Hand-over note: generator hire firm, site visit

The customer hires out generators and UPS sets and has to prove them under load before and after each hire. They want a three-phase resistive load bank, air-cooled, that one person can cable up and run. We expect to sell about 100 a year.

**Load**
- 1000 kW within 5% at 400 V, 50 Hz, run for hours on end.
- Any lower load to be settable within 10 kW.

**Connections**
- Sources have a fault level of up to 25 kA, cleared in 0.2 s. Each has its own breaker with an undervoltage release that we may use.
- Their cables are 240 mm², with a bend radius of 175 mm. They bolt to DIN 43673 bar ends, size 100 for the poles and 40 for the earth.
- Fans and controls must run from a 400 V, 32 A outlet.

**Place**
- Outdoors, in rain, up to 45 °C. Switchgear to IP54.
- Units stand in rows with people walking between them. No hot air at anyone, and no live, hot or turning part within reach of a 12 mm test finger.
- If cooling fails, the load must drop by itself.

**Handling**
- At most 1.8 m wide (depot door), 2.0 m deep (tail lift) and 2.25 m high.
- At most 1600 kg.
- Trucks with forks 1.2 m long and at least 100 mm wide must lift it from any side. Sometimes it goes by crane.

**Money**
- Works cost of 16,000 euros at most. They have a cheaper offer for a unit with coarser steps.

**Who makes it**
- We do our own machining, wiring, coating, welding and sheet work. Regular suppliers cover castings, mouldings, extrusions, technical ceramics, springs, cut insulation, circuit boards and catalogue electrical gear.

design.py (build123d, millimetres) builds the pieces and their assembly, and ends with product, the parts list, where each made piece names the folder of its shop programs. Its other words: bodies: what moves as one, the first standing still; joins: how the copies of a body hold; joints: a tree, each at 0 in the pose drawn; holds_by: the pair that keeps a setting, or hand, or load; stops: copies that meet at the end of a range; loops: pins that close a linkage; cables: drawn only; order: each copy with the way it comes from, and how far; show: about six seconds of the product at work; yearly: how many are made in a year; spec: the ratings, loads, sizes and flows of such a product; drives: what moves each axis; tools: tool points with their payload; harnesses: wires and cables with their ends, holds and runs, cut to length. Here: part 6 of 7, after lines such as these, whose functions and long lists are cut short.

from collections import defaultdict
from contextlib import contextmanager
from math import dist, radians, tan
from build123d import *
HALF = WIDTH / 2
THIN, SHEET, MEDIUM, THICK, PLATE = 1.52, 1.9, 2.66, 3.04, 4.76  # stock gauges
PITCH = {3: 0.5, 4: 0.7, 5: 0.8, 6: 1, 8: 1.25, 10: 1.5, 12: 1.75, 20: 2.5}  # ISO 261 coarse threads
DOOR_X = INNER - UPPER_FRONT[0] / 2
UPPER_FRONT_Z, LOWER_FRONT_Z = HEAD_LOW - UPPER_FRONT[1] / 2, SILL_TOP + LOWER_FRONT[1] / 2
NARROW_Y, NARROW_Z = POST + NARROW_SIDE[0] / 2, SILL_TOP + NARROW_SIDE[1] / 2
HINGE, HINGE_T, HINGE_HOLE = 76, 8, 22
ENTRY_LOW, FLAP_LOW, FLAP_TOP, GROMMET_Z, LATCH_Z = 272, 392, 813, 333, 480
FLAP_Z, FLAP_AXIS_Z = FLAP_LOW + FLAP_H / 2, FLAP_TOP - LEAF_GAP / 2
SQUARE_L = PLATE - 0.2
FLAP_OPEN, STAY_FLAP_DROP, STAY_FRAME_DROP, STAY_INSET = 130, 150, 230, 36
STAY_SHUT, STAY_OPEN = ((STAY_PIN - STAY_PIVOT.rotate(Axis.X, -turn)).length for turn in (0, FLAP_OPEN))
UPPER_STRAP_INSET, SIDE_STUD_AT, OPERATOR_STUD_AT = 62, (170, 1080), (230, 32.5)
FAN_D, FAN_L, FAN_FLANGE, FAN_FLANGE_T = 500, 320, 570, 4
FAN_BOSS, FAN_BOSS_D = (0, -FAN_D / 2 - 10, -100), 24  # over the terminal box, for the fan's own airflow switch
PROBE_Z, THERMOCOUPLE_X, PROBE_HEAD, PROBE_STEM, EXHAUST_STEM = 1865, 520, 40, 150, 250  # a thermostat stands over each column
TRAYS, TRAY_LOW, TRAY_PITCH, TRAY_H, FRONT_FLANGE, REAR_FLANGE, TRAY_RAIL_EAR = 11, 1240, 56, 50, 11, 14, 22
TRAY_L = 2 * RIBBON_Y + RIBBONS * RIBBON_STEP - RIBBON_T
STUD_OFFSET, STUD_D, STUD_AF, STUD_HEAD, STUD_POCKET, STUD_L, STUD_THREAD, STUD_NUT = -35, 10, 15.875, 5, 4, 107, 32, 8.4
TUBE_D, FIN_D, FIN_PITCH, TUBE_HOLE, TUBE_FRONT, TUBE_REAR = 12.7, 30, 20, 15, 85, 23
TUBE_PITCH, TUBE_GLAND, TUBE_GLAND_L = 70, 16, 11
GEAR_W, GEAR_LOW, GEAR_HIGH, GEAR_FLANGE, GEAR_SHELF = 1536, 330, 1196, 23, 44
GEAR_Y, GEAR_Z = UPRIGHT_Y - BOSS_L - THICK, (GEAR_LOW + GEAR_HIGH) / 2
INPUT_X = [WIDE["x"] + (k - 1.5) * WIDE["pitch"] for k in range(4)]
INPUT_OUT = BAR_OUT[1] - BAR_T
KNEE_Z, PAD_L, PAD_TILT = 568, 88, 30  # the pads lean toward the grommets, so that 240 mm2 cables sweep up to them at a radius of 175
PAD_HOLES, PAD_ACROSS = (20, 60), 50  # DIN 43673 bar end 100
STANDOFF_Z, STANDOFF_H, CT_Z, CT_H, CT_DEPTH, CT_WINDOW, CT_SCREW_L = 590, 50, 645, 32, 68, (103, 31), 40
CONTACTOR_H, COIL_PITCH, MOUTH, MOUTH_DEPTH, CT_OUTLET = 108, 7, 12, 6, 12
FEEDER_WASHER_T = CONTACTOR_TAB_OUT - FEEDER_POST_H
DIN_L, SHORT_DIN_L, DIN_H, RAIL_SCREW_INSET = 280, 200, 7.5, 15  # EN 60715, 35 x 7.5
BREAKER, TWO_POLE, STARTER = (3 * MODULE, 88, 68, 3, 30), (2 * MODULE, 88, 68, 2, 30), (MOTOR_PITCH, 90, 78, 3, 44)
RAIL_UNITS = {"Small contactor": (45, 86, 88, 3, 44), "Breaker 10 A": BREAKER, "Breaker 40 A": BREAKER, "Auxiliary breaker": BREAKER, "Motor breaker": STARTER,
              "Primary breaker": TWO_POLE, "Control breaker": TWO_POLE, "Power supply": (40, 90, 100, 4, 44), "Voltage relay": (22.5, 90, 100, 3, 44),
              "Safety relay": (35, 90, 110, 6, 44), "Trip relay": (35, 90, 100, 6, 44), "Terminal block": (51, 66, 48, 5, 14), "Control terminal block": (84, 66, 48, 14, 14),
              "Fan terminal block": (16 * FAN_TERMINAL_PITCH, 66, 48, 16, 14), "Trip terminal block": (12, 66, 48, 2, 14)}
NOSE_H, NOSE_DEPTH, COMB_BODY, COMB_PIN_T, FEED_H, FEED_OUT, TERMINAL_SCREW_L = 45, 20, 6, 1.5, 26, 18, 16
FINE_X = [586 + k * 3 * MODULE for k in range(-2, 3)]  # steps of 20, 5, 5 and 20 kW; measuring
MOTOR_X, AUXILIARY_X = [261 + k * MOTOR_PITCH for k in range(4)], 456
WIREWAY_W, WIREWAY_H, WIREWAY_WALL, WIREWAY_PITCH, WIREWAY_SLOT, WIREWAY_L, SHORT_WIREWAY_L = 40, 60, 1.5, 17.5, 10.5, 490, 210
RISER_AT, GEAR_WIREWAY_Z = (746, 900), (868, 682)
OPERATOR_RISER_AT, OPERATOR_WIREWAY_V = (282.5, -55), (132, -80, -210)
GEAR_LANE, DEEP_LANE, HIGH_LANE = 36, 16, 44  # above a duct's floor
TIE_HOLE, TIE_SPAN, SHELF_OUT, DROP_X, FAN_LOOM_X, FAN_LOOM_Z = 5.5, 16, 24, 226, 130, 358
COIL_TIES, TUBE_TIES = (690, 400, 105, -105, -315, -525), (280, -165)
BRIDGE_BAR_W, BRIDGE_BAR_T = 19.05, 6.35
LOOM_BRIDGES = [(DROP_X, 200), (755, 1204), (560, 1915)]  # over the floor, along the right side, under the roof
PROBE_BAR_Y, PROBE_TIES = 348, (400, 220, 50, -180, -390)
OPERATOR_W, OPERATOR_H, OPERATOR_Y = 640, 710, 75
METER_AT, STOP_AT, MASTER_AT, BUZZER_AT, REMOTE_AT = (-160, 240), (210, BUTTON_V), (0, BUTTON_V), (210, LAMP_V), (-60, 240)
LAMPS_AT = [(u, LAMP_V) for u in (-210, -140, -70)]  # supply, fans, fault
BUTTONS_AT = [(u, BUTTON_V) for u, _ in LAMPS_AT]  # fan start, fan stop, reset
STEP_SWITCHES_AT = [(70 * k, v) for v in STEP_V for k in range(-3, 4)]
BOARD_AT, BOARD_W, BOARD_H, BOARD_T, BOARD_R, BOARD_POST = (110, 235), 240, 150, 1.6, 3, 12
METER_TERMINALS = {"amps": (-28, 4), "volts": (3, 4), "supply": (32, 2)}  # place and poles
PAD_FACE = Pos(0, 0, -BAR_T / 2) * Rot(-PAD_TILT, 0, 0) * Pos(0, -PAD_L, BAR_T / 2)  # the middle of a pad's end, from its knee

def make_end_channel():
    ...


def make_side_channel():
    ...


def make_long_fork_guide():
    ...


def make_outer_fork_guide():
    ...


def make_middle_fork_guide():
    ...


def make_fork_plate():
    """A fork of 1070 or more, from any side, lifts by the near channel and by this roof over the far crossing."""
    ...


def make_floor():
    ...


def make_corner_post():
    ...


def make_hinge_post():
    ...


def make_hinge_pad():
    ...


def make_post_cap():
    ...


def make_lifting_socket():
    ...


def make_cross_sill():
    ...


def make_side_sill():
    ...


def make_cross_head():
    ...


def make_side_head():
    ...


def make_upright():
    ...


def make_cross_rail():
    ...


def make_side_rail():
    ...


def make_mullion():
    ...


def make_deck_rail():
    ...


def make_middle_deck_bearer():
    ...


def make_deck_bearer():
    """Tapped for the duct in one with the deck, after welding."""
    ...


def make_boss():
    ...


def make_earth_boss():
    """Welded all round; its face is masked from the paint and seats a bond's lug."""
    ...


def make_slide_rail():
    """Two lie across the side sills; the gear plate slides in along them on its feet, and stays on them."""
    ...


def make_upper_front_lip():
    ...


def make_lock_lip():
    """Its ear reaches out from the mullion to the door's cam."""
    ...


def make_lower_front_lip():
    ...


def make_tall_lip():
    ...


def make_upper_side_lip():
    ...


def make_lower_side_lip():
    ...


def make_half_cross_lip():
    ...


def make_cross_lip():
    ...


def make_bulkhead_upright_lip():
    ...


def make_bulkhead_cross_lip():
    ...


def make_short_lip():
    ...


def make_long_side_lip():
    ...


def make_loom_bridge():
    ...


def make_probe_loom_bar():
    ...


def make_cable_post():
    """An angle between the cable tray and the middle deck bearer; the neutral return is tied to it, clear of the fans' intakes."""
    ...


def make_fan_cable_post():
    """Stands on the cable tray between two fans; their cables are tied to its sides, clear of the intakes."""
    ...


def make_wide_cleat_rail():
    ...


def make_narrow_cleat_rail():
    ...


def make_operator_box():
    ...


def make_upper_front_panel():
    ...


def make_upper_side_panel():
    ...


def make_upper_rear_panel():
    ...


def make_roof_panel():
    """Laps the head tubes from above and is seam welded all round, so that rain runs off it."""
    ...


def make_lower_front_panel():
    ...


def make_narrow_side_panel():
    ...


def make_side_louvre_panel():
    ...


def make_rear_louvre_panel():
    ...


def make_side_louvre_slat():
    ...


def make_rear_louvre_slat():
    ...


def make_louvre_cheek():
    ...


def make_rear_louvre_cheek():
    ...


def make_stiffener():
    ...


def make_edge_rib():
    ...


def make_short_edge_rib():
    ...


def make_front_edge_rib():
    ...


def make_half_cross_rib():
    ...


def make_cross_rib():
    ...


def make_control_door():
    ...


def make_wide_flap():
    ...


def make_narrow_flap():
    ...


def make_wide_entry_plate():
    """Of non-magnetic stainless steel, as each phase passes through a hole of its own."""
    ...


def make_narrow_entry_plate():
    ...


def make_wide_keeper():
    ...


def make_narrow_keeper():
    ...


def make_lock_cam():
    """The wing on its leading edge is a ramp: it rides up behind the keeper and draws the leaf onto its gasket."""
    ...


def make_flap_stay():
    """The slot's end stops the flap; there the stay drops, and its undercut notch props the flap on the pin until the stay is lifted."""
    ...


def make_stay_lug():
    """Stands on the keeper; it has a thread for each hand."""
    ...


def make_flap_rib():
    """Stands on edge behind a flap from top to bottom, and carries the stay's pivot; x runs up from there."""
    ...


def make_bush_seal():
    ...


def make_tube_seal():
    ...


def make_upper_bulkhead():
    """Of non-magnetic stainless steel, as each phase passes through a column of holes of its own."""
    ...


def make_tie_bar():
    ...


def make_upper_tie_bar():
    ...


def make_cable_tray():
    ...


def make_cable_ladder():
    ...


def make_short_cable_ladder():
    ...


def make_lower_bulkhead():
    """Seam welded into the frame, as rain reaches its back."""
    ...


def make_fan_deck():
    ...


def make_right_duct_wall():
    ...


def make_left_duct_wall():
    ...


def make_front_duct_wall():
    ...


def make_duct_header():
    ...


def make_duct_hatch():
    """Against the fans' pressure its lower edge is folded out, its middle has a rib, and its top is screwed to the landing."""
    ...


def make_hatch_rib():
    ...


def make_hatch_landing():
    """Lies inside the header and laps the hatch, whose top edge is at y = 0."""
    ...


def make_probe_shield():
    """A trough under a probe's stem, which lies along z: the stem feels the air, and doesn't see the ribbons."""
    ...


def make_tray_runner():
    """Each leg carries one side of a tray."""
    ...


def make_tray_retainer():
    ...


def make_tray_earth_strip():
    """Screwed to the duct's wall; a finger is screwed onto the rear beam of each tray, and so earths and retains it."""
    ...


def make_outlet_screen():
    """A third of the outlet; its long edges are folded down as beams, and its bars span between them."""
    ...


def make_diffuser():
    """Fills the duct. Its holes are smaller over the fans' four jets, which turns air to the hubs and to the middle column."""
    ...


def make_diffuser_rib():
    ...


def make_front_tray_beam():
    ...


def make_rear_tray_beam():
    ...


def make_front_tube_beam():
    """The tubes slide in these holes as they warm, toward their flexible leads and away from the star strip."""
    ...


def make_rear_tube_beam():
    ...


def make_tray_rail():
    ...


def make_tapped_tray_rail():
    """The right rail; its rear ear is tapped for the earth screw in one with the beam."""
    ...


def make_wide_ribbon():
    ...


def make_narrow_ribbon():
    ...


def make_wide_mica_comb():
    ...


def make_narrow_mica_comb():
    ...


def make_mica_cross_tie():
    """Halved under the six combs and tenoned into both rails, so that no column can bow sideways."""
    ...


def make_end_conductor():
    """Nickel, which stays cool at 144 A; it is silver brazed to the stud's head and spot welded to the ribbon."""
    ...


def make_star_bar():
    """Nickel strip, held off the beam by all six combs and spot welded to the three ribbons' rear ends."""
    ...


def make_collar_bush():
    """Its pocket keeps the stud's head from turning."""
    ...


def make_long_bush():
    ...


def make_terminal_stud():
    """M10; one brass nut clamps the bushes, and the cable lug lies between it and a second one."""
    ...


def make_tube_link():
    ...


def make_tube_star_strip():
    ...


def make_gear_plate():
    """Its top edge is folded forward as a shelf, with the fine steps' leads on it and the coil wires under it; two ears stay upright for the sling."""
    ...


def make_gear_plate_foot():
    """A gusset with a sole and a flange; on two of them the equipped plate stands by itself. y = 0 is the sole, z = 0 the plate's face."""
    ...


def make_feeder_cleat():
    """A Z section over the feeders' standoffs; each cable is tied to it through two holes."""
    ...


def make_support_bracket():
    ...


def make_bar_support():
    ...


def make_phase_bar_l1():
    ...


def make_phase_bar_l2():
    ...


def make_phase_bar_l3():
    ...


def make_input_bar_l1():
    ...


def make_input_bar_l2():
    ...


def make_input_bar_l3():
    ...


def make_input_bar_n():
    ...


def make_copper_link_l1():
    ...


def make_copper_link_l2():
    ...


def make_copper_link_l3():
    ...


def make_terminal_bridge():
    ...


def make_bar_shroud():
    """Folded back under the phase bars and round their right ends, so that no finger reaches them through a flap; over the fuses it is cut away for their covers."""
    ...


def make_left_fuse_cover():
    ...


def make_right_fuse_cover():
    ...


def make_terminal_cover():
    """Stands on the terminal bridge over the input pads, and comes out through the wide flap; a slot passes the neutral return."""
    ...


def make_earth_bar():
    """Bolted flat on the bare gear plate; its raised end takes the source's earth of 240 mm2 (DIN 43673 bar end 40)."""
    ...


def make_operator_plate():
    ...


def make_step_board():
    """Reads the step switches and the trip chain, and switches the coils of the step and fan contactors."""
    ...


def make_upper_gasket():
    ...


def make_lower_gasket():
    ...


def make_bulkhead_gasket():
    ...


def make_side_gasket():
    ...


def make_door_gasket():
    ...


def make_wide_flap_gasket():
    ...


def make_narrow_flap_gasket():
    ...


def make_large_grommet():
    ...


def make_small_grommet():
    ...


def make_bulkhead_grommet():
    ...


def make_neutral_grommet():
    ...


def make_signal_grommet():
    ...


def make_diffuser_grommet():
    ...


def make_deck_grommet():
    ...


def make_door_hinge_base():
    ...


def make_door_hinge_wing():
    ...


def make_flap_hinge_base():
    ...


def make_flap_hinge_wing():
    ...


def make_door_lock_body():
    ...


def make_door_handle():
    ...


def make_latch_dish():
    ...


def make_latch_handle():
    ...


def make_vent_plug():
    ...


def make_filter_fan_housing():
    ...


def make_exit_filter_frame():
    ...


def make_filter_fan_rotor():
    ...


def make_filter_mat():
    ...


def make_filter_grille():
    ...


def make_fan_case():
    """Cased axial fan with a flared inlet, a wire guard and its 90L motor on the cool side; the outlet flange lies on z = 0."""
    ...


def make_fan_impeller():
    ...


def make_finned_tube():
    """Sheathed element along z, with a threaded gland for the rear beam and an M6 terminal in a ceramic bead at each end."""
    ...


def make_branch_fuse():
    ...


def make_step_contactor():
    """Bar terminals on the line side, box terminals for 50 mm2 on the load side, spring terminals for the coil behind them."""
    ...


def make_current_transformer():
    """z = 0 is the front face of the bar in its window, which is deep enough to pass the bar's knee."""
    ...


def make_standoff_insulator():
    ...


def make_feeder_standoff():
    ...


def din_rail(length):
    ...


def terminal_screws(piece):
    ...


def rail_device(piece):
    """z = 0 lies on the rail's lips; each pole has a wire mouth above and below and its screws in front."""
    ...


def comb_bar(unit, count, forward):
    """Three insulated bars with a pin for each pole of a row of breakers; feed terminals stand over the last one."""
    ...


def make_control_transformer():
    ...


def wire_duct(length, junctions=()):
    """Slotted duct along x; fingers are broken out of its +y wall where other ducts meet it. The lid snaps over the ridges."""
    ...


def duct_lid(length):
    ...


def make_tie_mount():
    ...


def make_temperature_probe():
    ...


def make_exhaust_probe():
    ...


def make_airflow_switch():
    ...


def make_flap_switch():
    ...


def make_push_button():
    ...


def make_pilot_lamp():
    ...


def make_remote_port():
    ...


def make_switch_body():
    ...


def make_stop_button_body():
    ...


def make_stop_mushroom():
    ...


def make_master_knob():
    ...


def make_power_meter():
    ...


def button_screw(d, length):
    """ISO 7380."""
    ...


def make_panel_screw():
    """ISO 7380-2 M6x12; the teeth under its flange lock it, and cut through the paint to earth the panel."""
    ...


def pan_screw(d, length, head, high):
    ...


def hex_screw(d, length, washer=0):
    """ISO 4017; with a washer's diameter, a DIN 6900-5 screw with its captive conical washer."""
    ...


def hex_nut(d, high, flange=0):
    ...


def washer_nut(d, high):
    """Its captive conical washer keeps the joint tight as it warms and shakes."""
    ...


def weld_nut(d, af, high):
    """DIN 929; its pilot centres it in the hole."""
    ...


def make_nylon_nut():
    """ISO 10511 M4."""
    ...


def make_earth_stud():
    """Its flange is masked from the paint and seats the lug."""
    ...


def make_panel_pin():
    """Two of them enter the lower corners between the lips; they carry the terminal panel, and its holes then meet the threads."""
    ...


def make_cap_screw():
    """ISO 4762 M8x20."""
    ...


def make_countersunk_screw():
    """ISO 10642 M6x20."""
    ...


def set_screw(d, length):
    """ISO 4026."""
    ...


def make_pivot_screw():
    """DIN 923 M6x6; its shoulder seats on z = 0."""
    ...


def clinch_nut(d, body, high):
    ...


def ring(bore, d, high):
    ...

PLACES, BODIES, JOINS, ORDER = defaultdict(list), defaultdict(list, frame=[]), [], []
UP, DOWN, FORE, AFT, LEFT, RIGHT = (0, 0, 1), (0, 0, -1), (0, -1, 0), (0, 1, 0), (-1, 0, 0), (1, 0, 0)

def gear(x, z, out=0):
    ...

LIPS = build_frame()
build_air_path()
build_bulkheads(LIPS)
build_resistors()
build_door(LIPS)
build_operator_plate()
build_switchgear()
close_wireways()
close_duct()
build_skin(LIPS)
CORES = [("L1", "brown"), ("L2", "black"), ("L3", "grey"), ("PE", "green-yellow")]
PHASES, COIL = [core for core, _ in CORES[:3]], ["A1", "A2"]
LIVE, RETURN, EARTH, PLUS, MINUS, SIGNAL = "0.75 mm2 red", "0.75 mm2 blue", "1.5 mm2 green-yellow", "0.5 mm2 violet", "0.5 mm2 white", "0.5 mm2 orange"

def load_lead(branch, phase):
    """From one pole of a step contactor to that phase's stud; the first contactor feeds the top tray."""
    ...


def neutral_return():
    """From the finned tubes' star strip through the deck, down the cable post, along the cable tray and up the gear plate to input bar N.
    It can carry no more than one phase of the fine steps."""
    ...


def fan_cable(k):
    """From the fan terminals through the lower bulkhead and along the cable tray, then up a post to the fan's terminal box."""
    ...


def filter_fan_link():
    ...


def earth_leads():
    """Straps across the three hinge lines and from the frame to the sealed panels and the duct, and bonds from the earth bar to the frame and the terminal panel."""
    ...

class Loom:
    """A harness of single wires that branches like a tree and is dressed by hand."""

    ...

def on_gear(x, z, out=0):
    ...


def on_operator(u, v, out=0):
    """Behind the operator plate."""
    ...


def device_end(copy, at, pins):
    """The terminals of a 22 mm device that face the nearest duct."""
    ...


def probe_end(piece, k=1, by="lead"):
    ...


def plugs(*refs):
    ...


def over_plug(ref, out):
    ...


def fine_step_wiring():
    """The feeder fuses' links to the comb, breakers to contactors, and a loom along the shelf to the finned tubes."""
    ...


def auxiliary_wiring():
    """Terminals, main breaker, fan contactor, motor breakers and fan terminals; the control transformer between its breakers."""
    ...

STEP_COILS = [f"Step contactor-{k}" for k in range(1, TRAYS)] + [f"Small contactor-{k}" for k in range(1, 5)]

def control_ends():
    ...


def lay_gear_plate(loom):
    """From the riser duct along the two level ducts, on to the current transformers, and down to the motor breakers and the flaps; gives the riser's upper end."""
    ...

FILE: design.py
def lay_upper_cabinet(loom, start):
    """Under the shelf to the coils, along the side bridge, and up the operator plate to the stop button, meter and board."""
    x, shelf, (bridge_x, bridge_z) = RISER_AT[0], GEAR_HIGH - THICK - 6, LOOM_BRIDGES[1]
    fork, bridge = loom.hold(on_gear(x, RISER_AT[1] + WIREWAY_L / 2, GEAR_LANE), UP), Vector(bridge_x, GEAR_Y - 100, bridge_z - BRIDGE_BAR_T / 2 - 10.5)
    loom.run([*start, fork], "Gear riser duct-1")
    coils = {f"K{k}": [on_gear(loom.ends[f"K{k}"]["at"][0], shelf, SHELF_OUT)] for k in range(1, len(STEP_COILS) + 1)}
    loom.trunk([fork, on_gear(x, shelf - 20, GEAR_LANE), on_gear(x - 20, shelf, SHELF_OUT)], on_gear(0, shelf, SHELF_OUT), LEFT, coils, [("Gear plate-1", (u, 0, 0)) for u in COIL_TIES],
               after="Bar shroud-1")  # tied while the plate lies on the bench

    riser = on_operator(OPERATOR_RISER_AT[0], bridge.Z - UPPER_FRONT_Z, DEEP_LANE)
    drop = Vector(bridge_x, NARROW_Y, SIDE_STUD_AT[1])
    way = loom.trunk([fork, on_gear(x, shelf - 14, GEAR_LANE), on_gear(x, shelf - 14, 68), bridge], bridge, FORE,
                     {"side": [drop + (0, 0, 70)], "on": [(bridge_x, riser.Y, bridge.Z), riser]}, [("Loom bridge-2", (0, NARROW_Y + v, 0)) for v in (-25, -95)])
    loom.trunk(way["side"], drop, DOWN, {"filter": [drop + (-50, 0, 40), drop + (-50, 0, 110), loom.before("filter", 25)], "panel": [(HALF - 6, NARROW_Y, drop.Z)]})

    meter, top = on_operator(OPERATOR_RISER_AT[0], OPERATOR_WIREWAY_V[0], DEEP_LANE), OPERATOR_RISER_AT[1] + WIREWAY_L / 2 + 18
    plate = on_operator(OPERATOR_RISER_AT[0] - WIREWAY_W / 2 - 5, OPERATOR_STUD_AT[1], DEEP_LANE - 4)
    stop_way = [on_operator(STOP_AT[0], OPERATOR_WIREWAY_V[2], DEEP_LANE), on_operator(STOP_AT[0], OPERATOR_WIREWAY_V[2] - 12, DEEP_LANE + 10), on_operator(STOP_AT[0], OPERATOR_WIREWAY_V[2] - 12, HIGH_LANE)]
    over = on_operator(OPERATOR_RISER_AT[0], top, WIREWAY_H)
    way = loom.trunk(way["on"], riser, UP, {"stop": stop_way, "plate": [plate], "meter": [meter], "on": [on_operator(OPERATOR_RISER_AT[0], top, DEEP_LANE), over]}, duct="Operator riser duct-1")
    loom.trunk(way["meter"], meter, LEFT, {f"meter {name}": loom.slot("Wire duct-1", f"meter {name}") for name in METER_TERMINALS}, duct="Wire duct-1")
    loom.trunk(way["on"], over, LEFT, {"J1": [over_plug("J1", WIREWAY_H - 12)], "J2": [over_plug("J2", WIREWAY_H)], "J3": [over_plug("J3", WIREWAY_H)]})


def control_loom():
    loom = Loom("Control loom", control_ends())
    lay_upper_cabinet(loom, lay_gear_plate(loom))
    # 230 V: the safety relay's contact feeds the step relays, through the trip relay's. The fans run on after a trip, but the stop button's second contact cuts them too.
    for pins, amps in ((("mains.L", "Xa foot.L1"), 1.3), (("Xa foot.L2", "supply in.L"), 0.4), (("Xa foot.L3", "safety out.13"), 0.4), (("Xa top.L1", "filter.L"), 0.4),
                       (("Xa top.L2", "meter supply.L"), 0.05), (("Xa top.L3", "stop.21"), 0.05)):
        loom.wire("L230", LIVE, amps, *pins)
    coil_returns = [f"K{k}.A2" for k in range(len(STEP_COILS), 0, -1)]
    for pins, amps in ((("mains.N", "Xa foot.N1"), 1.3), (("Xa foot.N2", "supply in.N"), 0.4), (("Xa foot.N3", "K15.A2"), 0.05), (("Xa top.N1", "filter.N"), 0.4),
                       (("Xa top.N2", "meter supply.N"), 0.05), (("Xa top.N3", *coil_returns), 0.4)):
        loom.wire("N230", RETURN, amps, *pins)
    loom.wire("L230_TRIP", LIVE, 0.4, "safety out.14", "trip relay.11")
    loom.wire("L230_SAFE", LIVE, 0.4, "trip relay.14", "J1.1")
    for k in range(1, len(STEP_COILS) + 1):
        loom.wire(f"COIL{k}", LIVE, 0.03, f"J1.{k + 1}", f"K{k}.A1")
    loom.wire("L230_STOP", LIVE, 0.05, "stop.22", "J2.1")
    loom.wire("FAN_COIL", LIVE, 0.05, "J2.2", "K15.A1")
    loom.wire("N230>PE", EARTH, 0, "Xa foot.N4", "Xb foot.E1")
    for pins in (("Xb foot.E2", "supply in.PE"), ("Xb top.E1", "plate.1"), ("Xb top.E2", "panel.1")):
        loom.wire("PE", EARTH, 0, *pins)
    # 24 V
    for pins, amps in ((("supply out.P", "Xb top.P1"), 1), (("Xb top.P2", "safety in.A1"), 0.1), (("Xb foot.P1", "J3.1"), 0.7), (("Xb foot.P2", "trip relay.A1", "flap 2.1", "flap 1.1"), 0.2)):
        loom.wire("+24V_IN", PLUS, amps, *pins)
    for pins, amps in ((("supply out.M", "Xb top.M1"), 1), (("Xb top.M2", "safety in.A2"), 0.1), (("Xb foot.M1", "J3.2"), 0.7), (("Xb foot.M2", "trip relay.A2", "flap 2.3", "flap 1.3"), 0.2)):
        loom.wire("GND", MINUS, amps, *pins)
    # Trip chain: any contact that opens drops the safety relay, and with it every step, until reset is pressed.
    chain = [("CHAIN", "safety in.S11", "stop.11"), ("STOP_OK", "stop.12", "J3.3"), ("EXHAUST_OK", "J3.4", "guard out.11"), ("VOLTS_OK", "guard out.12", "Q4.13"),
             *[(f"FAN{k}_OK", f"Q{k}.14", f"Q{k - 1}.13") for k in (4, 3, 2)], ("FAN1_OK", "Q1.14", "air 1.1"),
             *[(f"AIR{k}_OK", f"air {k}.2", f"air {k + 1}.1") for k in (1, 2, 3)], ("AIR4_OK", "air 4.2", "intake.1"), ("INTAKE_OK", "intake.2", "flap 2.2"),
             ("FLAP_OK", "flap 2.4", "flap 1.2"), ("CHAIN_OK", "flap 1.4", "safety in.S12"), ("READY", "safety out.Y32", "J3.5"), ("RESET", "J3.6", "safety out.S34")]
    for net, *pins in chain:
        loom.wire(net, SIGNAL, 0.05, *pins)
    # The relay's second contact holds in the undervoltage release of the source's breaker: a trip or an open flap makes the bars dead, even behind a welded contactor.
    # The trip relay feels the release's current, and locks out every step while there is none.
    loom.wire("TRIP_IN", "0.75 mm2 orange", 0.2, "trip.1", "safety out.23")
    loom.wire("TRIP_HELD", "0.75 mm2 orange", 0.2, "safety out.24", "trip relay.IN")
    loom.wire("TRIP_OUT", "0.75 mm2 orange", 0.2, "trip relay.M", "trip.2")
    # Measuring; the current transformers' common return is earthed.
    loom.phases("V", "1.5 mm2", 0.02, "sense", "guard in")
    loom.phases("V", "1.5 mm2", 0.01, "guard in", "meter volts")
    loom.wire("N", "1.5 mm2 blue", 0.01, "neutral.1", "meter volts.N")
    for k, (_, colour) in enumerate(CORES[:3], 1):
        loom.wire(f"I{k}", f"2.5 mm2 {colour}", 4.8, f"CT{k}.S1", f"meter amps.I{k}")
    loom.wire("IN", "2.5 mm2 white", 4.8, "CT1.S2", "CT2.S2", "CT3.S2", "Xb foot.E3")
    loom.wire("IN", "2.5 mm2 white", 4.8, "Xb top.E3", "meter amps.IN")
    port = loom.before("port", 40)
    loom.run(["J3", over_plug("J3", HIGH_LANE), (over_plug("J3", 0).X, port.Y, port.Z), port, "port"], cover="twisted")
    for net, pin, pole, colour in (("RS485_A", 7, "A", "white"), ("RS485_B", 8, "B", "brown"), ("GND", 9, "G", "green")):
        loom.wire(net, f"0.25 mm2 {colour}", 0.05, f"J3.{pin}", f"port.{pole}")
    return loom.words

def operator_loom():
    """From the board along the ducts behind the operator plate to its switches, buttons and lamps."""
    steps = {f"S{k}": device_end(f"Step switch-{k}", at, ["P", "OUT", "M"]) for k, at in enumerate(STEP_SWITCHES_AT, 1)}
    buttons = {name: device_end(f"Push button-{k}", at, ["P", "OUT"]) for k, (name, at) in enumerate(zip(("start", "halt", "reset"), BUTTONS_AT), 1)}
    buttons["master"] = device_end("Master switch body-1", MASTER_AT, ["P", "OUT"])
    lamps = {name: device_end(f"Pilot lamp-{k}", at, ["P", "M"]) for k, (name, at) in enumerate(zip(("supply", "fans", "fault"), LAMPS_AT), 1)}
    lamps["buzzer"] = device_end("Buzzer-1", BUZZER_AT, ["P", "M"])
    loom = Loom("Operator loom", {**steps, **buttons, **lamps, **plugs("J4", "J5")}, "Operator riser duct-1")
    root = loom.hold(on_operator(OPERATOR_RISER_AT[0], OPERATOR_WIREWAY_V[1] + 2 * loom.sweep, HIGH_LANE), DOWN)
    for k, (v, row) in enumerate(zip(OPERATOR_WIREWAY_V, (lamps, steps, buttons)), 1):
        corner = on_operator(OPERATOR_RISER_AT[0], v, HIGH_LANE)
        taps = {name: [(end["at"][0], corner.Y, corner.Z)] for name, end in row.items()}
        loom.trunk([root, corner], corner, LEFT, {**taps, **{ref: [over_plug(ref, HIGH_LANE)] for ref in ("J4", "J5") if row is lamps}}, duct=f"Wire duct-{k}")
    order = [*list(steps)[6::-1], *list(steps)[7:]]
    loom.wire("+24V", PLUS, 0.3, "J4.15", *[f"{name}.P" for name in order])
    loom.wire("GND", MINUS, 0.3, "J4.16", *[f"{name}.M" for name in order], "supply.M")
    for k, name in enumerate(steps, 1):
        loom.wire(f"STEP{k}", SIGNAL, 0.01, f"{name}.OUT", f"J4.{k}")
    loom.wire("+24V", PLUS, 0.15, "J5.1", *[f"{name}.P" for name in (*lamps, *list(buttons)[::-1])])
    for k, (net, pin) in enumerate((("MASTER", "master.OUT"), ("FAN_START", "start.OUT"), ("FAN_STOP", "halt.OUT"), ("RESET", "reset.OUT"), ("FAN_LAMP", "fans.M"),
                                    ("FAULT_LAMP", "fault.M"), ("BUZZER", "buzzer.M")), 2):
        loom.wire(net, SIGNAL, 0.02, f"J5.{k}", pin)
    return loom.words


def probe_loom():
    """From the board's upper edge along the bars under the roof to the four probes in the exhaust."""
    probes = {"thermocouple": probe_end("Exhaust thermocouple"), **{core: probe_end("Exhaust thermostat", k) for k, core in enumerate(PHASES, 1)}}
    loom, (x, z) = Loom("Probe loom", {**probes, **plugs("J6", "J7")}), LOOM_BRIDGES[2]
    first, second = (over_plug(ref, WIREWAY_H) for ref in ("J7", "J6"))
    top = Vector(x, first.Y, z - BRIDGE_BAR_T / 2 - 3)
    way = loom.trunk(["J7", first], first, RIGHT, {"J6": [second], "on": [(x, first.Y, first.Z), top]})
    taps = {name: [(end["at"][0], PROBE_BAR_Y, PROBE_Z)] for name, end in probes.items()}
    way = loom.trunk(way["on"], top, AFT, {"thermocouple": taps.pop("thermocouple"), "on": [(x - 2 * BRIDGE_BAR_W, PROBE_BAR_Y, top.Z)]},
                     [("Loom bridge-3", (0, NARROW_Y + v, 0)) for v in (-60, 70)])
    loom.trunk(way["on"], (x, PROBE_BAR_Y, top.Z + BRIDGE_BAR_T), LEFT, taps, [("Probe loom bar-1", (u, 0, 0)) for u in PROBE_TIES])
    for net, *pins in (("STOP_OK", "J6.1", "L3.1"), ("HEAT_OK", "L3.2", "J6.2"), ("HEAT_OK", "J6.3", "L2.1"), ("MIDDLE_OK", "L2.2", "L1.1"), ("EXHAUST_OK", "L1.2", "J6.4")):
        loom.wire(net, "0.5 mm2 silicone orange", 0.05, *pins)
    for k, (net, colour) in enumerate((("TC_PLUS", "green"), ("TC_MINUS", "white")), 1):  # the probe's own type K leads
        loom.wire(net, f"0.5 mm2 PTFE {colour}", 0, f"J7.{k}", f"thermocouple.{k}")
    return loom.words


HARNESSES = [*[load_lead(branch, phase) for branch in range(TRAYS - 1) for phase in range(3)], neutral_return(), *map(fan_cable, range(4)), filter_fan_link(),
             *earth_leads(), *fine_step_wiring(), *auxiliary_wiring(), control_loom(), operator_loom(), probe_loom()]


def copies(name, piece):
    return [at * piece for at in PLACES[name]]


if __name__ == "__main__":
    assembly = Compound(children=[
        *copies("End channel", make_end_channel()),  # End channel
        *copies("Side channel", make_side_channel()),  # Side channel
        *copies("Long fork guide", make_long_fork_guide()),  # Long fork guide
        *copies("Middle fork guide", make_middle_fork_guide()),  # Middle fork guide
        *copies("Outer fork guide", make_outer_fork_guide()),  # Outer fork guide
        *copies("Fork plate", make_fork_plate()),  # Fork plate
        *copies("Floor", make_floor()),  # Floor
        *copies("Corner post", make_corner_post()),  # Corner post
        *copies("Hinge post", make_hinge_post()),  # Hinge post
        *copies("Hinge pad", make_hinge_pad()),  # Hinge pad
        *copies("Post cap", make_post_cap()),  # Post cap
        *copies("Lifting socket", make_lifting_socket()),  # Lifting socket
        *copies("Side sill", make_side_sill()),  # Side sill
        *copies("Cross sill", make_cross_sill()),  # Cross sill
        *copies("Side head", make_side_head()),  # Side head
        *copies("Cross head", make_cross_head()),  # Cross head
        *copies("Upright", make_upright()),  # Upright
        *copies("Side rail", make_side_rail()),  # Side rail
        *copies("Cross rail", make_cross_rail()),  # Cross rail
        *copies("Mullion", make_mullion()),  # Mullion
        *copies("Deck rail", make_deck_rail()),  # Deck rail
        *copies("Deck bearer", make_deck_bearer()),  # Deck bearer
        *copies("Middle deck bearer", make_middle_deck_bearer()),  # Middle deck bearer
        *copies("Boss", make_boss()),  # Boss
        *copies("Earth boss", make_earth_boss()),  # Earth boss
        *copies("Panel earth boss", make_earth_boss()),  # Panel earth boss
        *copies("Slide rail", make_slide_rail()),  # Slide rail
        *copies("Upper front lip", make_upper_front_lip()),  # Upper front lip
        *copies("Lock lip", make_lock_lip()),  # Lock lip
        *copies("Lower front lip", make_lower_front_lip()),  # Lower front lip
        *copies("Tall lip", make_tall_lip()),  # Tall lip
        *copies("Upper side lip", make_upper_side_lip()),  # Upper side lip
        *copies("Lower side lip", make_lower_side_lip()),  # Lower side lip
        *copies("Half cross lip", make_half_cross_lip()),  # Half cross lip
        *copies("Cross lip", make_cross_lip()),  # Cross lip
        *copies("Bulkhead upright lip", make_bulkhead_upright_lip()),  # Bulkhead upright lip
        *copies("Bulkhead cross lip", make_bulkhead_cross_lip()),  # Bulkhead cross lip
        *copies("Short lip", make_short_lip()),  # Short lip
        *copies("Long side lip", make_long_side_lip()),  # Long side lip
        *copies("Loom bridge", make_loom_bridge()),  # Loom bridge
        *copies("Probe loom bar", make_probe_loom_bar()),  # Probe loom bar
        *copies("Cable post", make_cable_post()),  # Cable post
        *copies("Fan cable post", make_fan_cable_post()),  # Fan cable post
        *copies("Wide cleat rail", make_wide_cleat_rail()),  # Wide cleat rail
        *copies("Narrow cleat rail", make_narrow_cleat_rail()),  # Narrow cleat rail
        *copies("Operator box", make_operator_box()),  # Operator box
        *copies("Roof panel", make_roof_panel()),  # Roof panel
        *copies("Cable tray", make_cable_tray()),  # Cable tray
        *copies("Upper front panel", make_upper_front_panel()),  # Upper front panel
        *copies("Lower front panel", make_lower_front_panel()),  # Lower front panel
        *copies("Narrow side panel", make_narrow_side_panel()),  # Narrow side panel
        *copies("Upper side panel", make_upper_side_panel()),  # Upper side panel
        *copies("Upper rear panel", make_upper_rear_panel()),  # Upper rear panel
        *copies("Side louvre panel", make_side_louvre_panel()),  # Side louvre panel
        *copies("Rear louvre panel", make_rear_louvre_panel()),  # Rear louvre panel
        *copies("Side louvre slat", make_side_louvre_slat()),  # Side louvre slat
        *copies("Rear louvre slat", make_rear_louvre_slat()),  # Rear louvre slat
        *copies("Louvre cheek", make_louvre_cheek()),  # Louvre cheek
        *copies("Rear louvre cheek", make_rear_louvre_cheek()),  # Rear louvre cheek
        *copies("Stiffener", make_stiffener()),  # Stiffener
        *copies("Edge rib", make_edge_rib()),  # Edge rib
        *copies("Short edge rib", make_short_edge_rib()),  # Short edge rib
        *copies("Front edge rib", make_front_edge_rib()),  # Front edge rib
        *copies("Half cross rib", make_half_cross_rib()),  # Half cross rib
        *copies("Cross rib", make_cross_rib()),  # Cross rib
        *copies("Panel pin", make_panel_pin()),  # Panel pin
        *copies("Control door", make_control_door()),  # Control door
        *copies("Wide flap", make_wide_flap()),  # Wide flap
        *copies("Narrow flap", make_narrow_flap()),  # Narrow flap
        *copies("Wide entry plate", make_wide_entry_plate()),  # Wide entry plate
        *copies("Narrow entry plate", make_narrow_entry_plate()),  # Narrow entry plate
        *copies("Operator plate", make_operator_plate()),  # Operator plate
        *copies("Lock cam", make_lock_cam()),  # Lock cam
        *copies("Wide keeper", make_wide_keeper()),  # Wide keeper
        *copies("Narrow keeper", make_narrow_keeper()),  # Narrow keeper
        *copies("Flap rib", make_flap_rib()),  # Flap rib
        *copies("Flap stay", make_flap_stay()),  # Flap stay
        *copies("Stay lug", make_stay_lug()),  # Stay lug
        *copies("Support bracket", make_support_bracket()),  # Support bracket
        *copies("Upper bulkhead", make_upper_bulkhead()),  # Upper bulkhead
        *copies("Lower bulkhead", make_lower_bulkhead()),  # Lower bulkhead
        *copies("Bush seal", make_bush_seal()),  # Bush seal
        *copies("Tube seal", make_tube_seal()),  # Tube seal
        *copies("Fan deck", make_fan_deck()),  # Fan deck
        *copies("Gear plate", make_gear_plate()),  # Gear plate
        *copies("Gear plate foot", make_gear_plate_foot()),  # Gear plate foot
        *copies("Feeder cleat", make_feeder_cleat()),  # Feeder cleat
        *copies("Terminal bridge", make_terminal_bridge()),  # Terminal bridge
        *copies("Cable ladder", make_cable_ladder()),  # Cable ladder
        *copies("Tie bar", make_tie_bar()),  # Tie bar
        *copies("Short cable ladder", make_short_cable_ladder()),  # Short cable ladder
        *copies("Upper tie bar", make_upper_tie_bar()),  # Upper tie bar
        *copies("Front duct wall", make_front_duct_wall()),  # Front duct wall
        *copies("Left duct wall", make_left_duct_wall()),  # Left duct wall
        *copies("Right duct wall", make_right_duct_wall()),  # Right duct wall
        *copies("Duct header", make_duct_header()),  # Duct header
        *copies("Duct hatch", make_duct_hatch()),  # Duct hatch
        *copies("Hatch rib", make_hatch_rib()),  # Hatch rib
        *copies("Hatch landing", make_hatch_landing()),  # Hatch landing
        *copies("Probe shield", make_probe_shield()),  # Probe shield
        *copies("Tray runner", make_tray_runner()),  # Tray runner
        *copies("Tray retainer", make_tray_retainer()),  # Tray retainer
        *copies("Tray earth strip", make_tray_earth_strip()),  # Tray earth strip
        *copies("Outlet screen", make_outlet_screen()),  # Outlet screen
        *copies("Diffuser", make_diffuser()),  # Diffuser
        *copies("Diffuser rib", make_diffuser_rib()),  # Diffuser rib
        *copies("Front tray beam", make_front_tray_beam()),  # Front tray beam
        *copies("Rear tray beam", make_rear_tray_beam()),  # Rear tray beam
        *copies("Front tube beam", make_front_tube_beam()),  # Front tube beam
        *copies("Rear tube beam", make_rear_tube_beam()),  # Rear tube beam
        *copies("Tray rail", make_tray_rail()),  # Tray rail
        *copies("Tapped tray rail", make_tapped_tray_rail()),  # Tapped tray rail
        *copies("End conductor", make_end_conductor()),  # End conductor
        *copies("Star bar", make_star_bar()),  # Star bar
        *copies("Wide ribbon", make_wide_ribbon()),  # Wide ribbon
        *copies("Narrow ribbon", make_narrow_ribbon()),  # Narrow ribbon
        *copies("Wide mica comb", make_wide_mica_comb()),  # Wide mica comb
        *copies("Narrow mica comb", make_narrow_mica_comb()),  # Narrow mica comb
        *copies("Mica cross tie", make_mica_cross_tie()),  # Mica cross tie
        *copies("Collar bush", make_collar_bush()),  # Collar bush
        *copies("Long bush", make_long_bush()),  # Long bush
        *copies("Terminal stud", make_terminal_stud()),  # Terminal stud
        *copies("Tube link", make_tube_link()),  # Tube link
        *copies("Tube star strip", make_tube_star_strip()),  # Tube star strip
        *copies("Phase bar L1", make_phase_bar_l1()),  # Phase bar L1
        *copies("Phase bar L2", make_phase_bar_l2()),  # Phase bar L2
        *copies("Phase bar L3", make_phase_bar_l3()),  # Phase bar L3
        *copies("Input bar L1", make_input_bar_l1()),  # Input bar L1
        *copies("Input bar L2", make_input_bar_l2()),  # Input bar L2
        *copies("Input bar L3", make_input_bar_l3()),  # Input bar L3
        *copies("Input bar N", make_input_bar_n()),  # Input bar N
        *copies("Copper link L1", make_copper_link_l1()),  # Copper link L1
        *copies("Copper link L2", make_copper_link_l2()),  # Copper link L2
        *copies("Copper link L3", make_copper_link_l3()),  # Copper link L3
        *copies("Earth bar", make_earth_bar()),  # Earth bar
        *copies("Bar support", make_bar_support()),  # Bar support
        *copies("Bar shroud", make_bar_shroud()),  # Bar shroud
        *copies("Left fuse cover", make_left_fuse_cover()),  # Left fuse cover
        *copies("Right fuse cover", make_right_fuse_cover()),  # Right fuse cover
        *copies("Terminal cover", make_terminal_cover()),  # Terminal cover
        *copies("Step board", make_step_board()),  # Step board
        *copies("Upper gasket", make_upper_gasket()),  # Upper gasket
        *copies("Lower gasket", make_lower_gasket()),  # Lower gasket
        *copies("Bulkhead gasket", make_bulkhead_gasket()),  # Bulkhead gasket
        *copies("Side gasket", make_side_gasket()),  # Side gasket
        *copies("Door gasket", make_door_gasket()),  # Door gasket
        *copies("Wide flap gasket", make_wide_flap_gasket()),  # Wide flap gasket
        *copies("Narrow flap gasket", make_narrow_flap_gasket()),  # Narrow flap gasket
        *copies("Large grommet", make_large_grommet()),  # Large grommet
        *copies("Small grommet", make_small_grommet()),  # Small grommet
        *copies("Bulkhead grommet", make_bulkhead_grommet()),  # Bulkhead grommet
        *copies("Neutral grommet", make_neutral_grommet()),  # Neutral grommet
        *copies("Signal grommet", make_signal_grommet()),  # Signal grommet
        *copies("Diffuser grommet", make_diffuser_grommet()),  # Diffuser grommet
        *copies("Deck grommet", make_deck_grommet()),  # Deck grommet
        *copies("Door hinge base", make_door_hinge_base()),  # Door hinge base
        *copies("Door hinge wing", make_door_hinge_wing()),  # Door hinge wing
        *copies("Flap hinge base", make_flap_hinge_base()),  # Flap hinge base
        *copies("Flap hinge wing", make_flap_hinge_wing()),  # Flap hinge wing
        *copies("Door lock body", make_door_lock_body()),  # Door lock body
        *copies("Door handle", make_door_handle()),  # Door handle
        *copies("Latch dish", make_latch_dish()),  # Latch dish
        *copies("Latch handle", make_latch_handle()),  # Latch handle
        *copies("Vent plug", make_vent_plug()),  # Vent plug
        *copies("Filter fan housing", make_filter_fan_housing()),  # Filter fan housing
        *copies("Filter fan rotor", make_filter_fan_rotor()),  # Filter fan rotor
        *copies("Exit filter frame", make_exit_filter_frame()),  # Exit filter frame
        *copies("Filter mat", make_filter_mat()),  # Filter mat
        *copies("Filter grille", make_filter_grille()),  # Filter grille
        *copies("Fan case", make_fan_case()),  # Fan case
        *copies("Fan impeller", make_fan_impeller()),  # Fan impeller
        *copies("Large finned tube", make_finned_tube()),  # Large finned tube
        *copies("Small finned tube", make_finned_tube()),  # Small finned tube
        *copies("Fuse 200 A", make_branch_fuse()),  # Fuse 200 A
        *copies("Fuse 100 A", make_branch_fuse()),  # Fuse 100 A
        *copies("Step contactor", make_step_contactor()),  # Step contactor
        *copies("Current transformer", make_current_transformer()),  # Current transformer
        *copies("Standoff insulator", make_standoff_insulator()),  # Standoff insulator
        *copies("Feeder standoff", make_feeder_standoff()),  # Feeder standoff
        *copies("DIN rail", din_rail(DIN_L)),  # DIN rail
        *copies("Short DIN rail", din_rail(SHORT_DIN_L)),  # Short DIN rail
        *copies("Step comb bar", comb_bar(BREAKER, len(FINE_X), True)),  # Step comb bar
        *copies("Fan comb bar", comb_bar(STARTER, len(MOTOR_X), False)),  # Fan comb bar
        *copies("Control terminal block", rail_device("Control terminal block")),  # Control terminal block
        *copies("Small contactor", rail_device("Small contactor")),  # Small contactor
        *copies("Breaker 10 A", rail_device("Breaker 10 A")),  # Breaker 10 A
        *copies("Breaker 40 A", rail_device("Breaker 40 A")),  # Breaker 40 A
        *copies("Auxiliary breaker", rail_device("Auxiliary breaker")),  # Auxiliary breaker
        *copies("Primary breaker", rail_device("Primary breaker")),  # Primary breaker
        *copies("Control breaker", rail_device("Control breaker")),  # Control breaker
        *copies("Motor breaker", rail_device("Motor breaker")),  # Motor breaker
        *copies("Power supply", rail_device("Power supply")),  # Power supply
        *copies("Voltage relay", rail_device("Voltage relay")),  # Voltage relay
        *copies("Safety relay", rail_device("Safety relay")),  # Safety relay
        *copies("Trip relay", rail_device("Trip relay")),  # Trip relay
        *copies("Terminal block", rail_device("Terminal block")),  # Terminal block
        *copies("Fan terminal block", rail_device("Fan terminal block")),  # Fan terminal block
        *copies("Trip terminal block", rail_device("Trip terminal block")),  # Trip terminal block
        *copies("Remote port", make_remote_port()),  # Remote port
        *copies("Control transformer", make_control_transformer()),  # Control transformer
        *copies("Wire duct", wire_duct(WIREWAY_L)),  # Wire duct
        *copies("Short wire duct", wire_duct(SHORT_WIREWAY_L)),  # Short wire duct
        *copies("Gear riser duct", wire_duct(WIREWAY_L, [z - RISER_AT[1] for z in GEAR_WIREWAY_Z])),  # Gear riser duct
        *copies("Operator riser duct", wire_duct(WIREWAY_L, [OPERATOR_RISER_AT[1] - v for v in OPERATOR_WIREWAY_V])),  # Operator riser duct
        *copies("Duct lid", duct_lid(WIREWAY_L)),  # Duct lid
        *copies("Short duct lid", duct_lid(SHORT_WIREWAY_L)),  # Short duct lid
        *copies("Tie mount", make_tie_mount()),  # Tie mount
        *copies("Intake thermostat", make_temperature_probe()),  # Intake thermostat
        *copies("Exhaust thermostat", make_exhaust_probe()),  # Exhaust thermostat
        *copies("Exhaust thermocouple", make_exhaust_probe()),  # Exhaust thermocouple
        *copies("Airflow switch", make_airflow_switch()),  # Airflow switch
        *copies("Flap switch", make_flap_switch()),  # Flap switch
        *copies("Step switch", make_push_button()),  # Step switch
        *copies("Push button", make_push_button()),  # Push button
        *copies("Pilot lamp", make_pilot_lamp()),  # Pilot lamp
        *copies("Buzzer", make_pilot_lamp()),  # Buzzer
        *copies("Stop button body", make_stop_button_body()),  # Stop button body
        *copies("Stop mushroom", make_stop_mushroom()),  # Stop mushroom
        *copies("Master switch body", make_switch_body()),  # Master switch body
        *copies("Master knob", make_master_knob()),  # Master knob
        *copies("Power meter", make_power_meter()),  # Power meter
        *copies("Device nut", hex_nut(22, 4)),  # Device nut
        *copies("Bar screw M8", hex_screw(8, 12, 18)),  # Bar screw M8
        *copies("Bar screw M8 medium", hex_screw(8, 16, 18)),  # Bar screw M8 medium
        *copies("Bar screw M8 long", hex_screw(8, 20, 18)),  # Bar screw M8 long
        *copies("Bar bolt M10", hex_screw(10, 35, 23)),  # Bar bolt M10
        *copies("Bond screw", hex_screw(10, 20, 23)),  # Bond screw
        *copies("Pivot screw", make_pivot_screw()),  # Pivot screw
        *copies("Lock screw M6", hex_screw(6, 16, 14)),  # Lock screw M6
        *copies("Lock screw M6 short", hex_screw(6, 10, 14)),  # Lock screw M6 short
        *copies("Lock screw M6 long", hex_screw(6, 20, 14)),  # Lock screw M6 long
        *copies("Fan screw", hex_screw(8, 16, 18)),  # Fan screw
        *copies("Cam screw", hex_screw(5, 10, 14)),  # Cam screw
        *copies("Bar nut M10", hex_nut(10, 10, 21.8)),  # Bar nut M10
        *copies("Panel screw", make_panel_screw()),  # Panel screw
        *copies("Screw M5", button_screw(5, 12)),  # Screw M5
        *copies("Screw M5 short", button_screw(5, 8)),  # Screw M5 short
        *copies("Screw M4", button_screw(4, 8)),  # Screw M4
        *copies("Hinge screw", make_countersunk_screw()),  # Hinge screw
        *copies("Cap screw M8", make_cap_screw()),  # Cap screw M8
        *copies("Earth bolt", hex_screw(12, 30)),  # Earth bolt
        *copies("Earth washer", ring(13, 24, 2.5)),  # Earth washer
        *copies("Thick washer", ring(8.4, 21, FEEDER_WASHER_T)),  # Thick washer
        *copies("Duct screw", hex_screw(6, 12, 14)),  # Duct screw
        *copies("Board screw", pan_screw(3, 6, 5.6, 2.4)),  # Board screw
        *copies("Board standoff", ring(3, 4.2, BOARD_POST)),  # Board standoff
        *copies("Set screw", set_screw(5, CT_SCREW_L)),  # Set screw
        *copies("Terminal screw", set_screw(4, TERMINAL_SCREW_L)),  # Terminal screw
        *copies("Clinch nut", clinch_nut(6, 11, 4)),  # Clinch nut
        *copies("Clinch nut M4", clinch_nut(4, 7.9, 2)),  # Clinch nut M4
        *copies("Nut M4", make_nylon_nut()),  # Nut M4
        *copies("Nut M6", washer_nut(6, 5.2)),  # Nut M6
        *copies("Nut M8", hex_nut(8, 6.8)),  # Nut M8
        *copies("Terminal nut", washer_nut(STUD_D, 8.4)),  # Terminal nut
        *copies("Earth stud", make_earth_stud()),  # Earth stud
        *copies("Earth nut", hex_nut(6, 6, 14.2)),  # Earth nut
        *copies("Weld nut", weld_nut(12, 19, 10)),  # Weld nut
        *copies("Probe nut", weld_nut(12, 19, 10)),  # Probe nut
        *copies("Weld nut M8", weld_nut(8, 14, 6.5)),  # Weld nut M8
        *copies("Sensor nut", hex_nut(12, 6)),  # Sensor nut
        *copies("Tube nut", hex_nut(16, 8)),  # Tube nut
    ])


def made(material, finish, *names):
    return {name: {"folder": name.lower().replace(" ", "_"), "material": material, "finish": finish} for name in names}


def bought(what, material=None, finish=None, grams=None, threads=None):
    return {key: value for key, value in dict(bought=what, material=material, finish=finish, grams=grams, threads=threads).items() if value}


def thread(male, d, pitch, z0, z1, at=(0, 0)):
    return {"male": male, "d": d, "pitch": pitch, "from": [*at, z0], "to": [*at, z1]}


def washer_screw(d, length, material, finish):
    return bought(f"hexagon screw with conical washer DIN 6900-5 M{d}x{length}", material, finish, threads=[thread(True, d, PITCH[d], 0, -length)])


def hinge_threads(side):
    return [thread(False, 5, 0.8, 0, HINGE_T - 1, (u, side * HINGE_HOLE)) for u in (-HINGE_HOLE, HINGE_HOLE)]


def terminal_threads(piece):
    *_, depth, _, mouth = RAIL_UNITS[piece]
    return [thread(False, 4, 0.7, depth - NOSE_DEPTH, mouth + MOUTH / 2, at) for at in terminal_screws(piece)]


def standoff_threads(high):
    return [thread(False, 8, 1.25, 0, 14), thread(False, 8, 1.25, high, high - 14)]


def spindle_thread(depth):
    return [thread(False, 5, 0.8, -depth - SQUARE_L, 12 - depth - SQUARE_L)]


def hinge(name, carrier, body, at, axis, **more):
    return {"name": name, "type": "hinge", "on": carrier, "moves": body, "at": at, "axis": axis, **more}


def flap_joints(name, entry, k):
    leaf, latch, stay = f"{name} flap", f"{name} latch", f"{name} stay"
    return [hinge(leaf, "frame", leaf, [entry["x"], -HINGE_T, FLAP_AXIS_Z], LEFT, range=[0, FLAP_OPEN], after={latch: 90}, holds_by=[f"Flap stay-{k}", f"Pivot screw-{2 * k}"]),
            hinge(latch, leaf, latch, [entry["x"], 0, LATCH_Z], FORE, range=[0, 90], holds_by=[f"Latch handle-{k}", f"Latch dish-{k}"]),
            hinge(stay, leaf, stay, tuple(PLACES["Flap stay"][k - 1].position), RIGHT)]


def stay_slot(name, k):
    stay = Plane(PLACES["Flap stay"][k - 1] * Pos(STAY_SHUT, 0))
    return {"type": "slot", "between": [f"{name} stay", "frame"], "at": tuple(stay.origin), "axis": RIGHT, "along": tuple(stay.x_dir)}


def on_operator_plate(at):
    return [DOOR_X + at[0], OPERATOR_Y, UPPER_FRONT_Z + at[1]]


BLACK, YELLOW, GREY = "#121314 paint", "#f09c06 paint", "#b4b4b6 plastic"
PLATED, STAINLESS = ("bolt steel 23MnB4", "zinc steel"), ("stainless steel 304", "stainless steel")
DOOR_HINGE, FLAP_HINGE = "surface hinge 76 x 76, countersunk", "surface hinge 76 x 76, screwed from behind"
DOOR_LOCK, FLAP_LATCH = "keyed quarter-turn lever lock 180 x 36 with detent", "keyed quarter-turn recessed T-handle latch with detent"
MAIN_FAN, FILTER_FAN = "axial fan 500 with inlet guard and motor 400 V 2200 W 2880 rpm", "filter fan 255 with motor 230 V 35 W"
STOP_BUTTON, MASTER_SWITCH = "latching emergency stop switch 22 mm, two break contacts", "two-position selector switch 22 mm"
DEVICE_THREAD, PROBE_THREAD = [thread(True, 22, 1, 0, -14)], [thread(True, 12, 1.5, 0, -12)]
FAN_BOSS_THREAD = [{"male": False, "d": 12, "pitch": 1.5, "from": list(FAN_BOSS), "to": [0, -FAN_D / 2, FAN_BOSS[2]]}]
TUBE_THREADS = [thread(True, 6, 1, -TUBE_FRONT, -TUBE_FRONT - 14), thread(True, TUBE_GLAND, 1.5, TRAY_L, TRAY_L + TUBE_GLAND_L),
                thread(True, 6, 1, TRAY_L + TUBE_REAR, TRAY_L + TUBE_REAR + 12)]
ELEMENT_HEAT = {"Wide ribbon": 625, "Narrow ribbon": 500, "Large finned tube": 350, "Small finned tube": 200}
ROTORS = [f"fan {k}" for k in range(1, 5)] + ["filter fan 1", "filter fan 2"]

PADS = {f"Input bar {pole}-1": gear(x, KNEE_Z, INPUT_OUT) * PAD_FACE * Pos(0, sum(PAD_HOLES) / 2) for pole, x in zip((*PHASES, "N"), INPUT_X)}

product = {
    "name": "AC resistive load bank, 1000 kW",
    "yearly": 100,
    "pieces": {
        **made("mild steel S235", BLACK, "End channel", "Side channel", "Long fork guide", "Middle fork guide", "Outer fork guide", "Floor", "Corner post", "Hinge post",
               "Post cap", "Lifting socket", "Side sill", "Cross sill", "Side head", "Cross head", "Upright", "Side rail", "Cross rail", "Mullion", "Deck rail",
               "Deck bearer", "Boss", "Upper front lip", "Lower front lip", "Tall lip", "Upper side lip", "Lower side lip", "Half cross lip", "Cross lip",
               "Short lip", "Long side lip", "Loom bridge", "Cable post", "Fan cable post", "Wide cleat rail", "Narrow cleat rail", "Hinge pad", "Lock lip", "Fan deck",
               "Middle deck bearer", "Fork plate", "Probe loom bar", "Bulkhead upright lip", "Bulkhead cross lip", "Slide rail", "Earth boss"),
        "Panel earth boss": made("mild steel S235", YELLOW, "Earth boss")["Earth boss"],
        **made("steel DC01", BLACK, "Operator box", "Roof panel", "Cable tray", "Lower bulkhead"),
        **made("steel DC01", YELLOW, "Upper front panel", "Lower front panel", "Narrow side panel", "Upper side panel", "Upper rear panel", "Side louvre panel",
               "Rear louvre panel", "Side louvre slat", "Rear louvre slat", "Louvre cheek", "Rear louvre cheek", "Stiffener", "Edge rib", "Short edge rib", "Front edge rib",
               "Half cross rib", "Cross rib", "Control door", "Narrow entry plate"),
        **made("structural steel S355", YELLOW, "Wide flap", "Narrow flap", "Flap rib"),
        **made("stainless steel 304", YELLOW, "Wide entry plate"),
        **made("mild steel S235", YELLOW, "Stay lug", "Wide keeper", "Narrow keeper"),
        **made("steel DC01", "light grey paint", "Operator plate"),
        **made("mild steel S235", "zinc steel", "Lock cam", "Flap stay", "Support bracket"),
        **made("galvanised steel DX51D", "zinc steel", "Gear plate", "Gear plate foot", "Terminal bridge", "Feeder cleat"),
        **made(*STAINLESS, "Upper bulkhead", "Cable ladder", "Short cable ladder", "Tie bar", "Upper tie bar"),
        **made(*STAINLESS, "Front duct wall", "Left duct wall", "Right duct wall", "Duct header", "Duct hatch", "Tray runner",
               "Tray retainer", "Outlet screen", "Diffuser", "Diffuser rib", "Front tray beam", "Rear tray beam", "Front tube beam", "Rear tube beam", "Tray rail",
               "Tapped tray rail", "Tray earth strip", "Hatch rib", "Hatch landing", "Probe shield"),
        **made("nickel alloy 200", "stainless steel", "End conductor", "Star bar"),
        **made("rubber FKM", "black rubber", "Bush seal", "Tube seal"),
        **made("nichrome", "stainless steel", "Wide ribbon", "Narrow ribbon"),
        **made("mica sheet", "#b9a988 plastic", "Wide mica comb", "Narrow mica comb", "Mica cross tie"),
        **made("ceramic steatite", "#f0ece0 plastic", "Collar bush", "Long bush"),
        **made("brass C360", "brass", "Terminal stud"),
        **made("copper ETP", "copper", "Tube link", "Tube star strip", "Phase bar L1", "Phase bar L2", "Phase bar L3", "Input bar L1", "Input bar L2",
               "Input bar L3", "Input bar N", "Copper link L1", "Copper link L2", "Copper link L3", "Earth bar"),
        **made("GPO-3 laminate", "#a02820 plastic", "Bar support"),
        **made("PC V0", "clear", "Bar shroud", "Left fuse cover", "Right fuse cover", "Terminal cover"),
        **made("FR4", "green plastic", "Step board"),
        "Upper gasket": bought("soft EPDM foam gasket, 10 kPa at 25%, self-adhesive tape 22 x 3, 3 m", "foam", "black rubber"),
        "Lower gasket": bought("soft EPDM foam gasket, 10 kPa at 25%, self-adhesive tape 22 x 3, 4.6 m", "foam", "black rubber"),
        "Bulkhead gasket": bought("soft EPDM foam gasket, 10 kPa at 25%, self-adhesive tape 22 x 3, 4.5 m", "foam", "black rubber"),
        "Side gasket": bought("soft EPDM foam gasket, 10 kPa at 25%, self-adhesive tape 22 x 3, 4 m", "foam", "black rubber"),
        "Door gasket": bought("soft EPDM foam gasket, 10 kPa at 25%, self-adhesive tape 22 x 8, 3 m", "foam", "black rubber"),
        "Wide flap gasket": bought("soft EPDM foam gasket, 10 kPa at 25%, self-adhesive tape 15 x 8, 2.2 m", "foam", "black rubber"),
        "Narrow flap gasket": bought("soft EPDM foam gasket, 10 kPa at 25%, self-adhesive tape 15 x 8, 1.4 m", "foam", "black rubber"),
        "Large grommet": bought("membrane grommet for a 92 hole", "rubber EPDM", "black rubber"),
        "Small grommet": bought("membrane grommet for a 38 hole", "rubber EPDM", "black rubber"),
        "Bulkhead grommet": bought("sealing grommet for two 8 mm cables in a 38 hole", "rubber EPDM", "black rubber"),
        "Neutral grommet": bought("sealing grommet for a 9 mm cable in a 38 hole", "rubber EPDM", "black rubber"),
        "Signal grommet": bought("sealing grommet for a 4 mm cable in a 38 hole", "rubber EPDM", "black rubber"),
        "Diffuser grommet": bought("open silicone grommet 38 x 24 for a 1.5 mm wall", "silicone", "black rubber"),
        "Deck grommet": bought("open silicone grommet 38 x 24 for a 5 mm wall", "silicone", "black rubber"),
        "Door hinge base": bought(DOOR_HINGE, "zinc", "#4a4c50 paint"),
        "Door hinge wing": bought(DOOR_HINGE, "zinc", "#4a4c50 paint"),
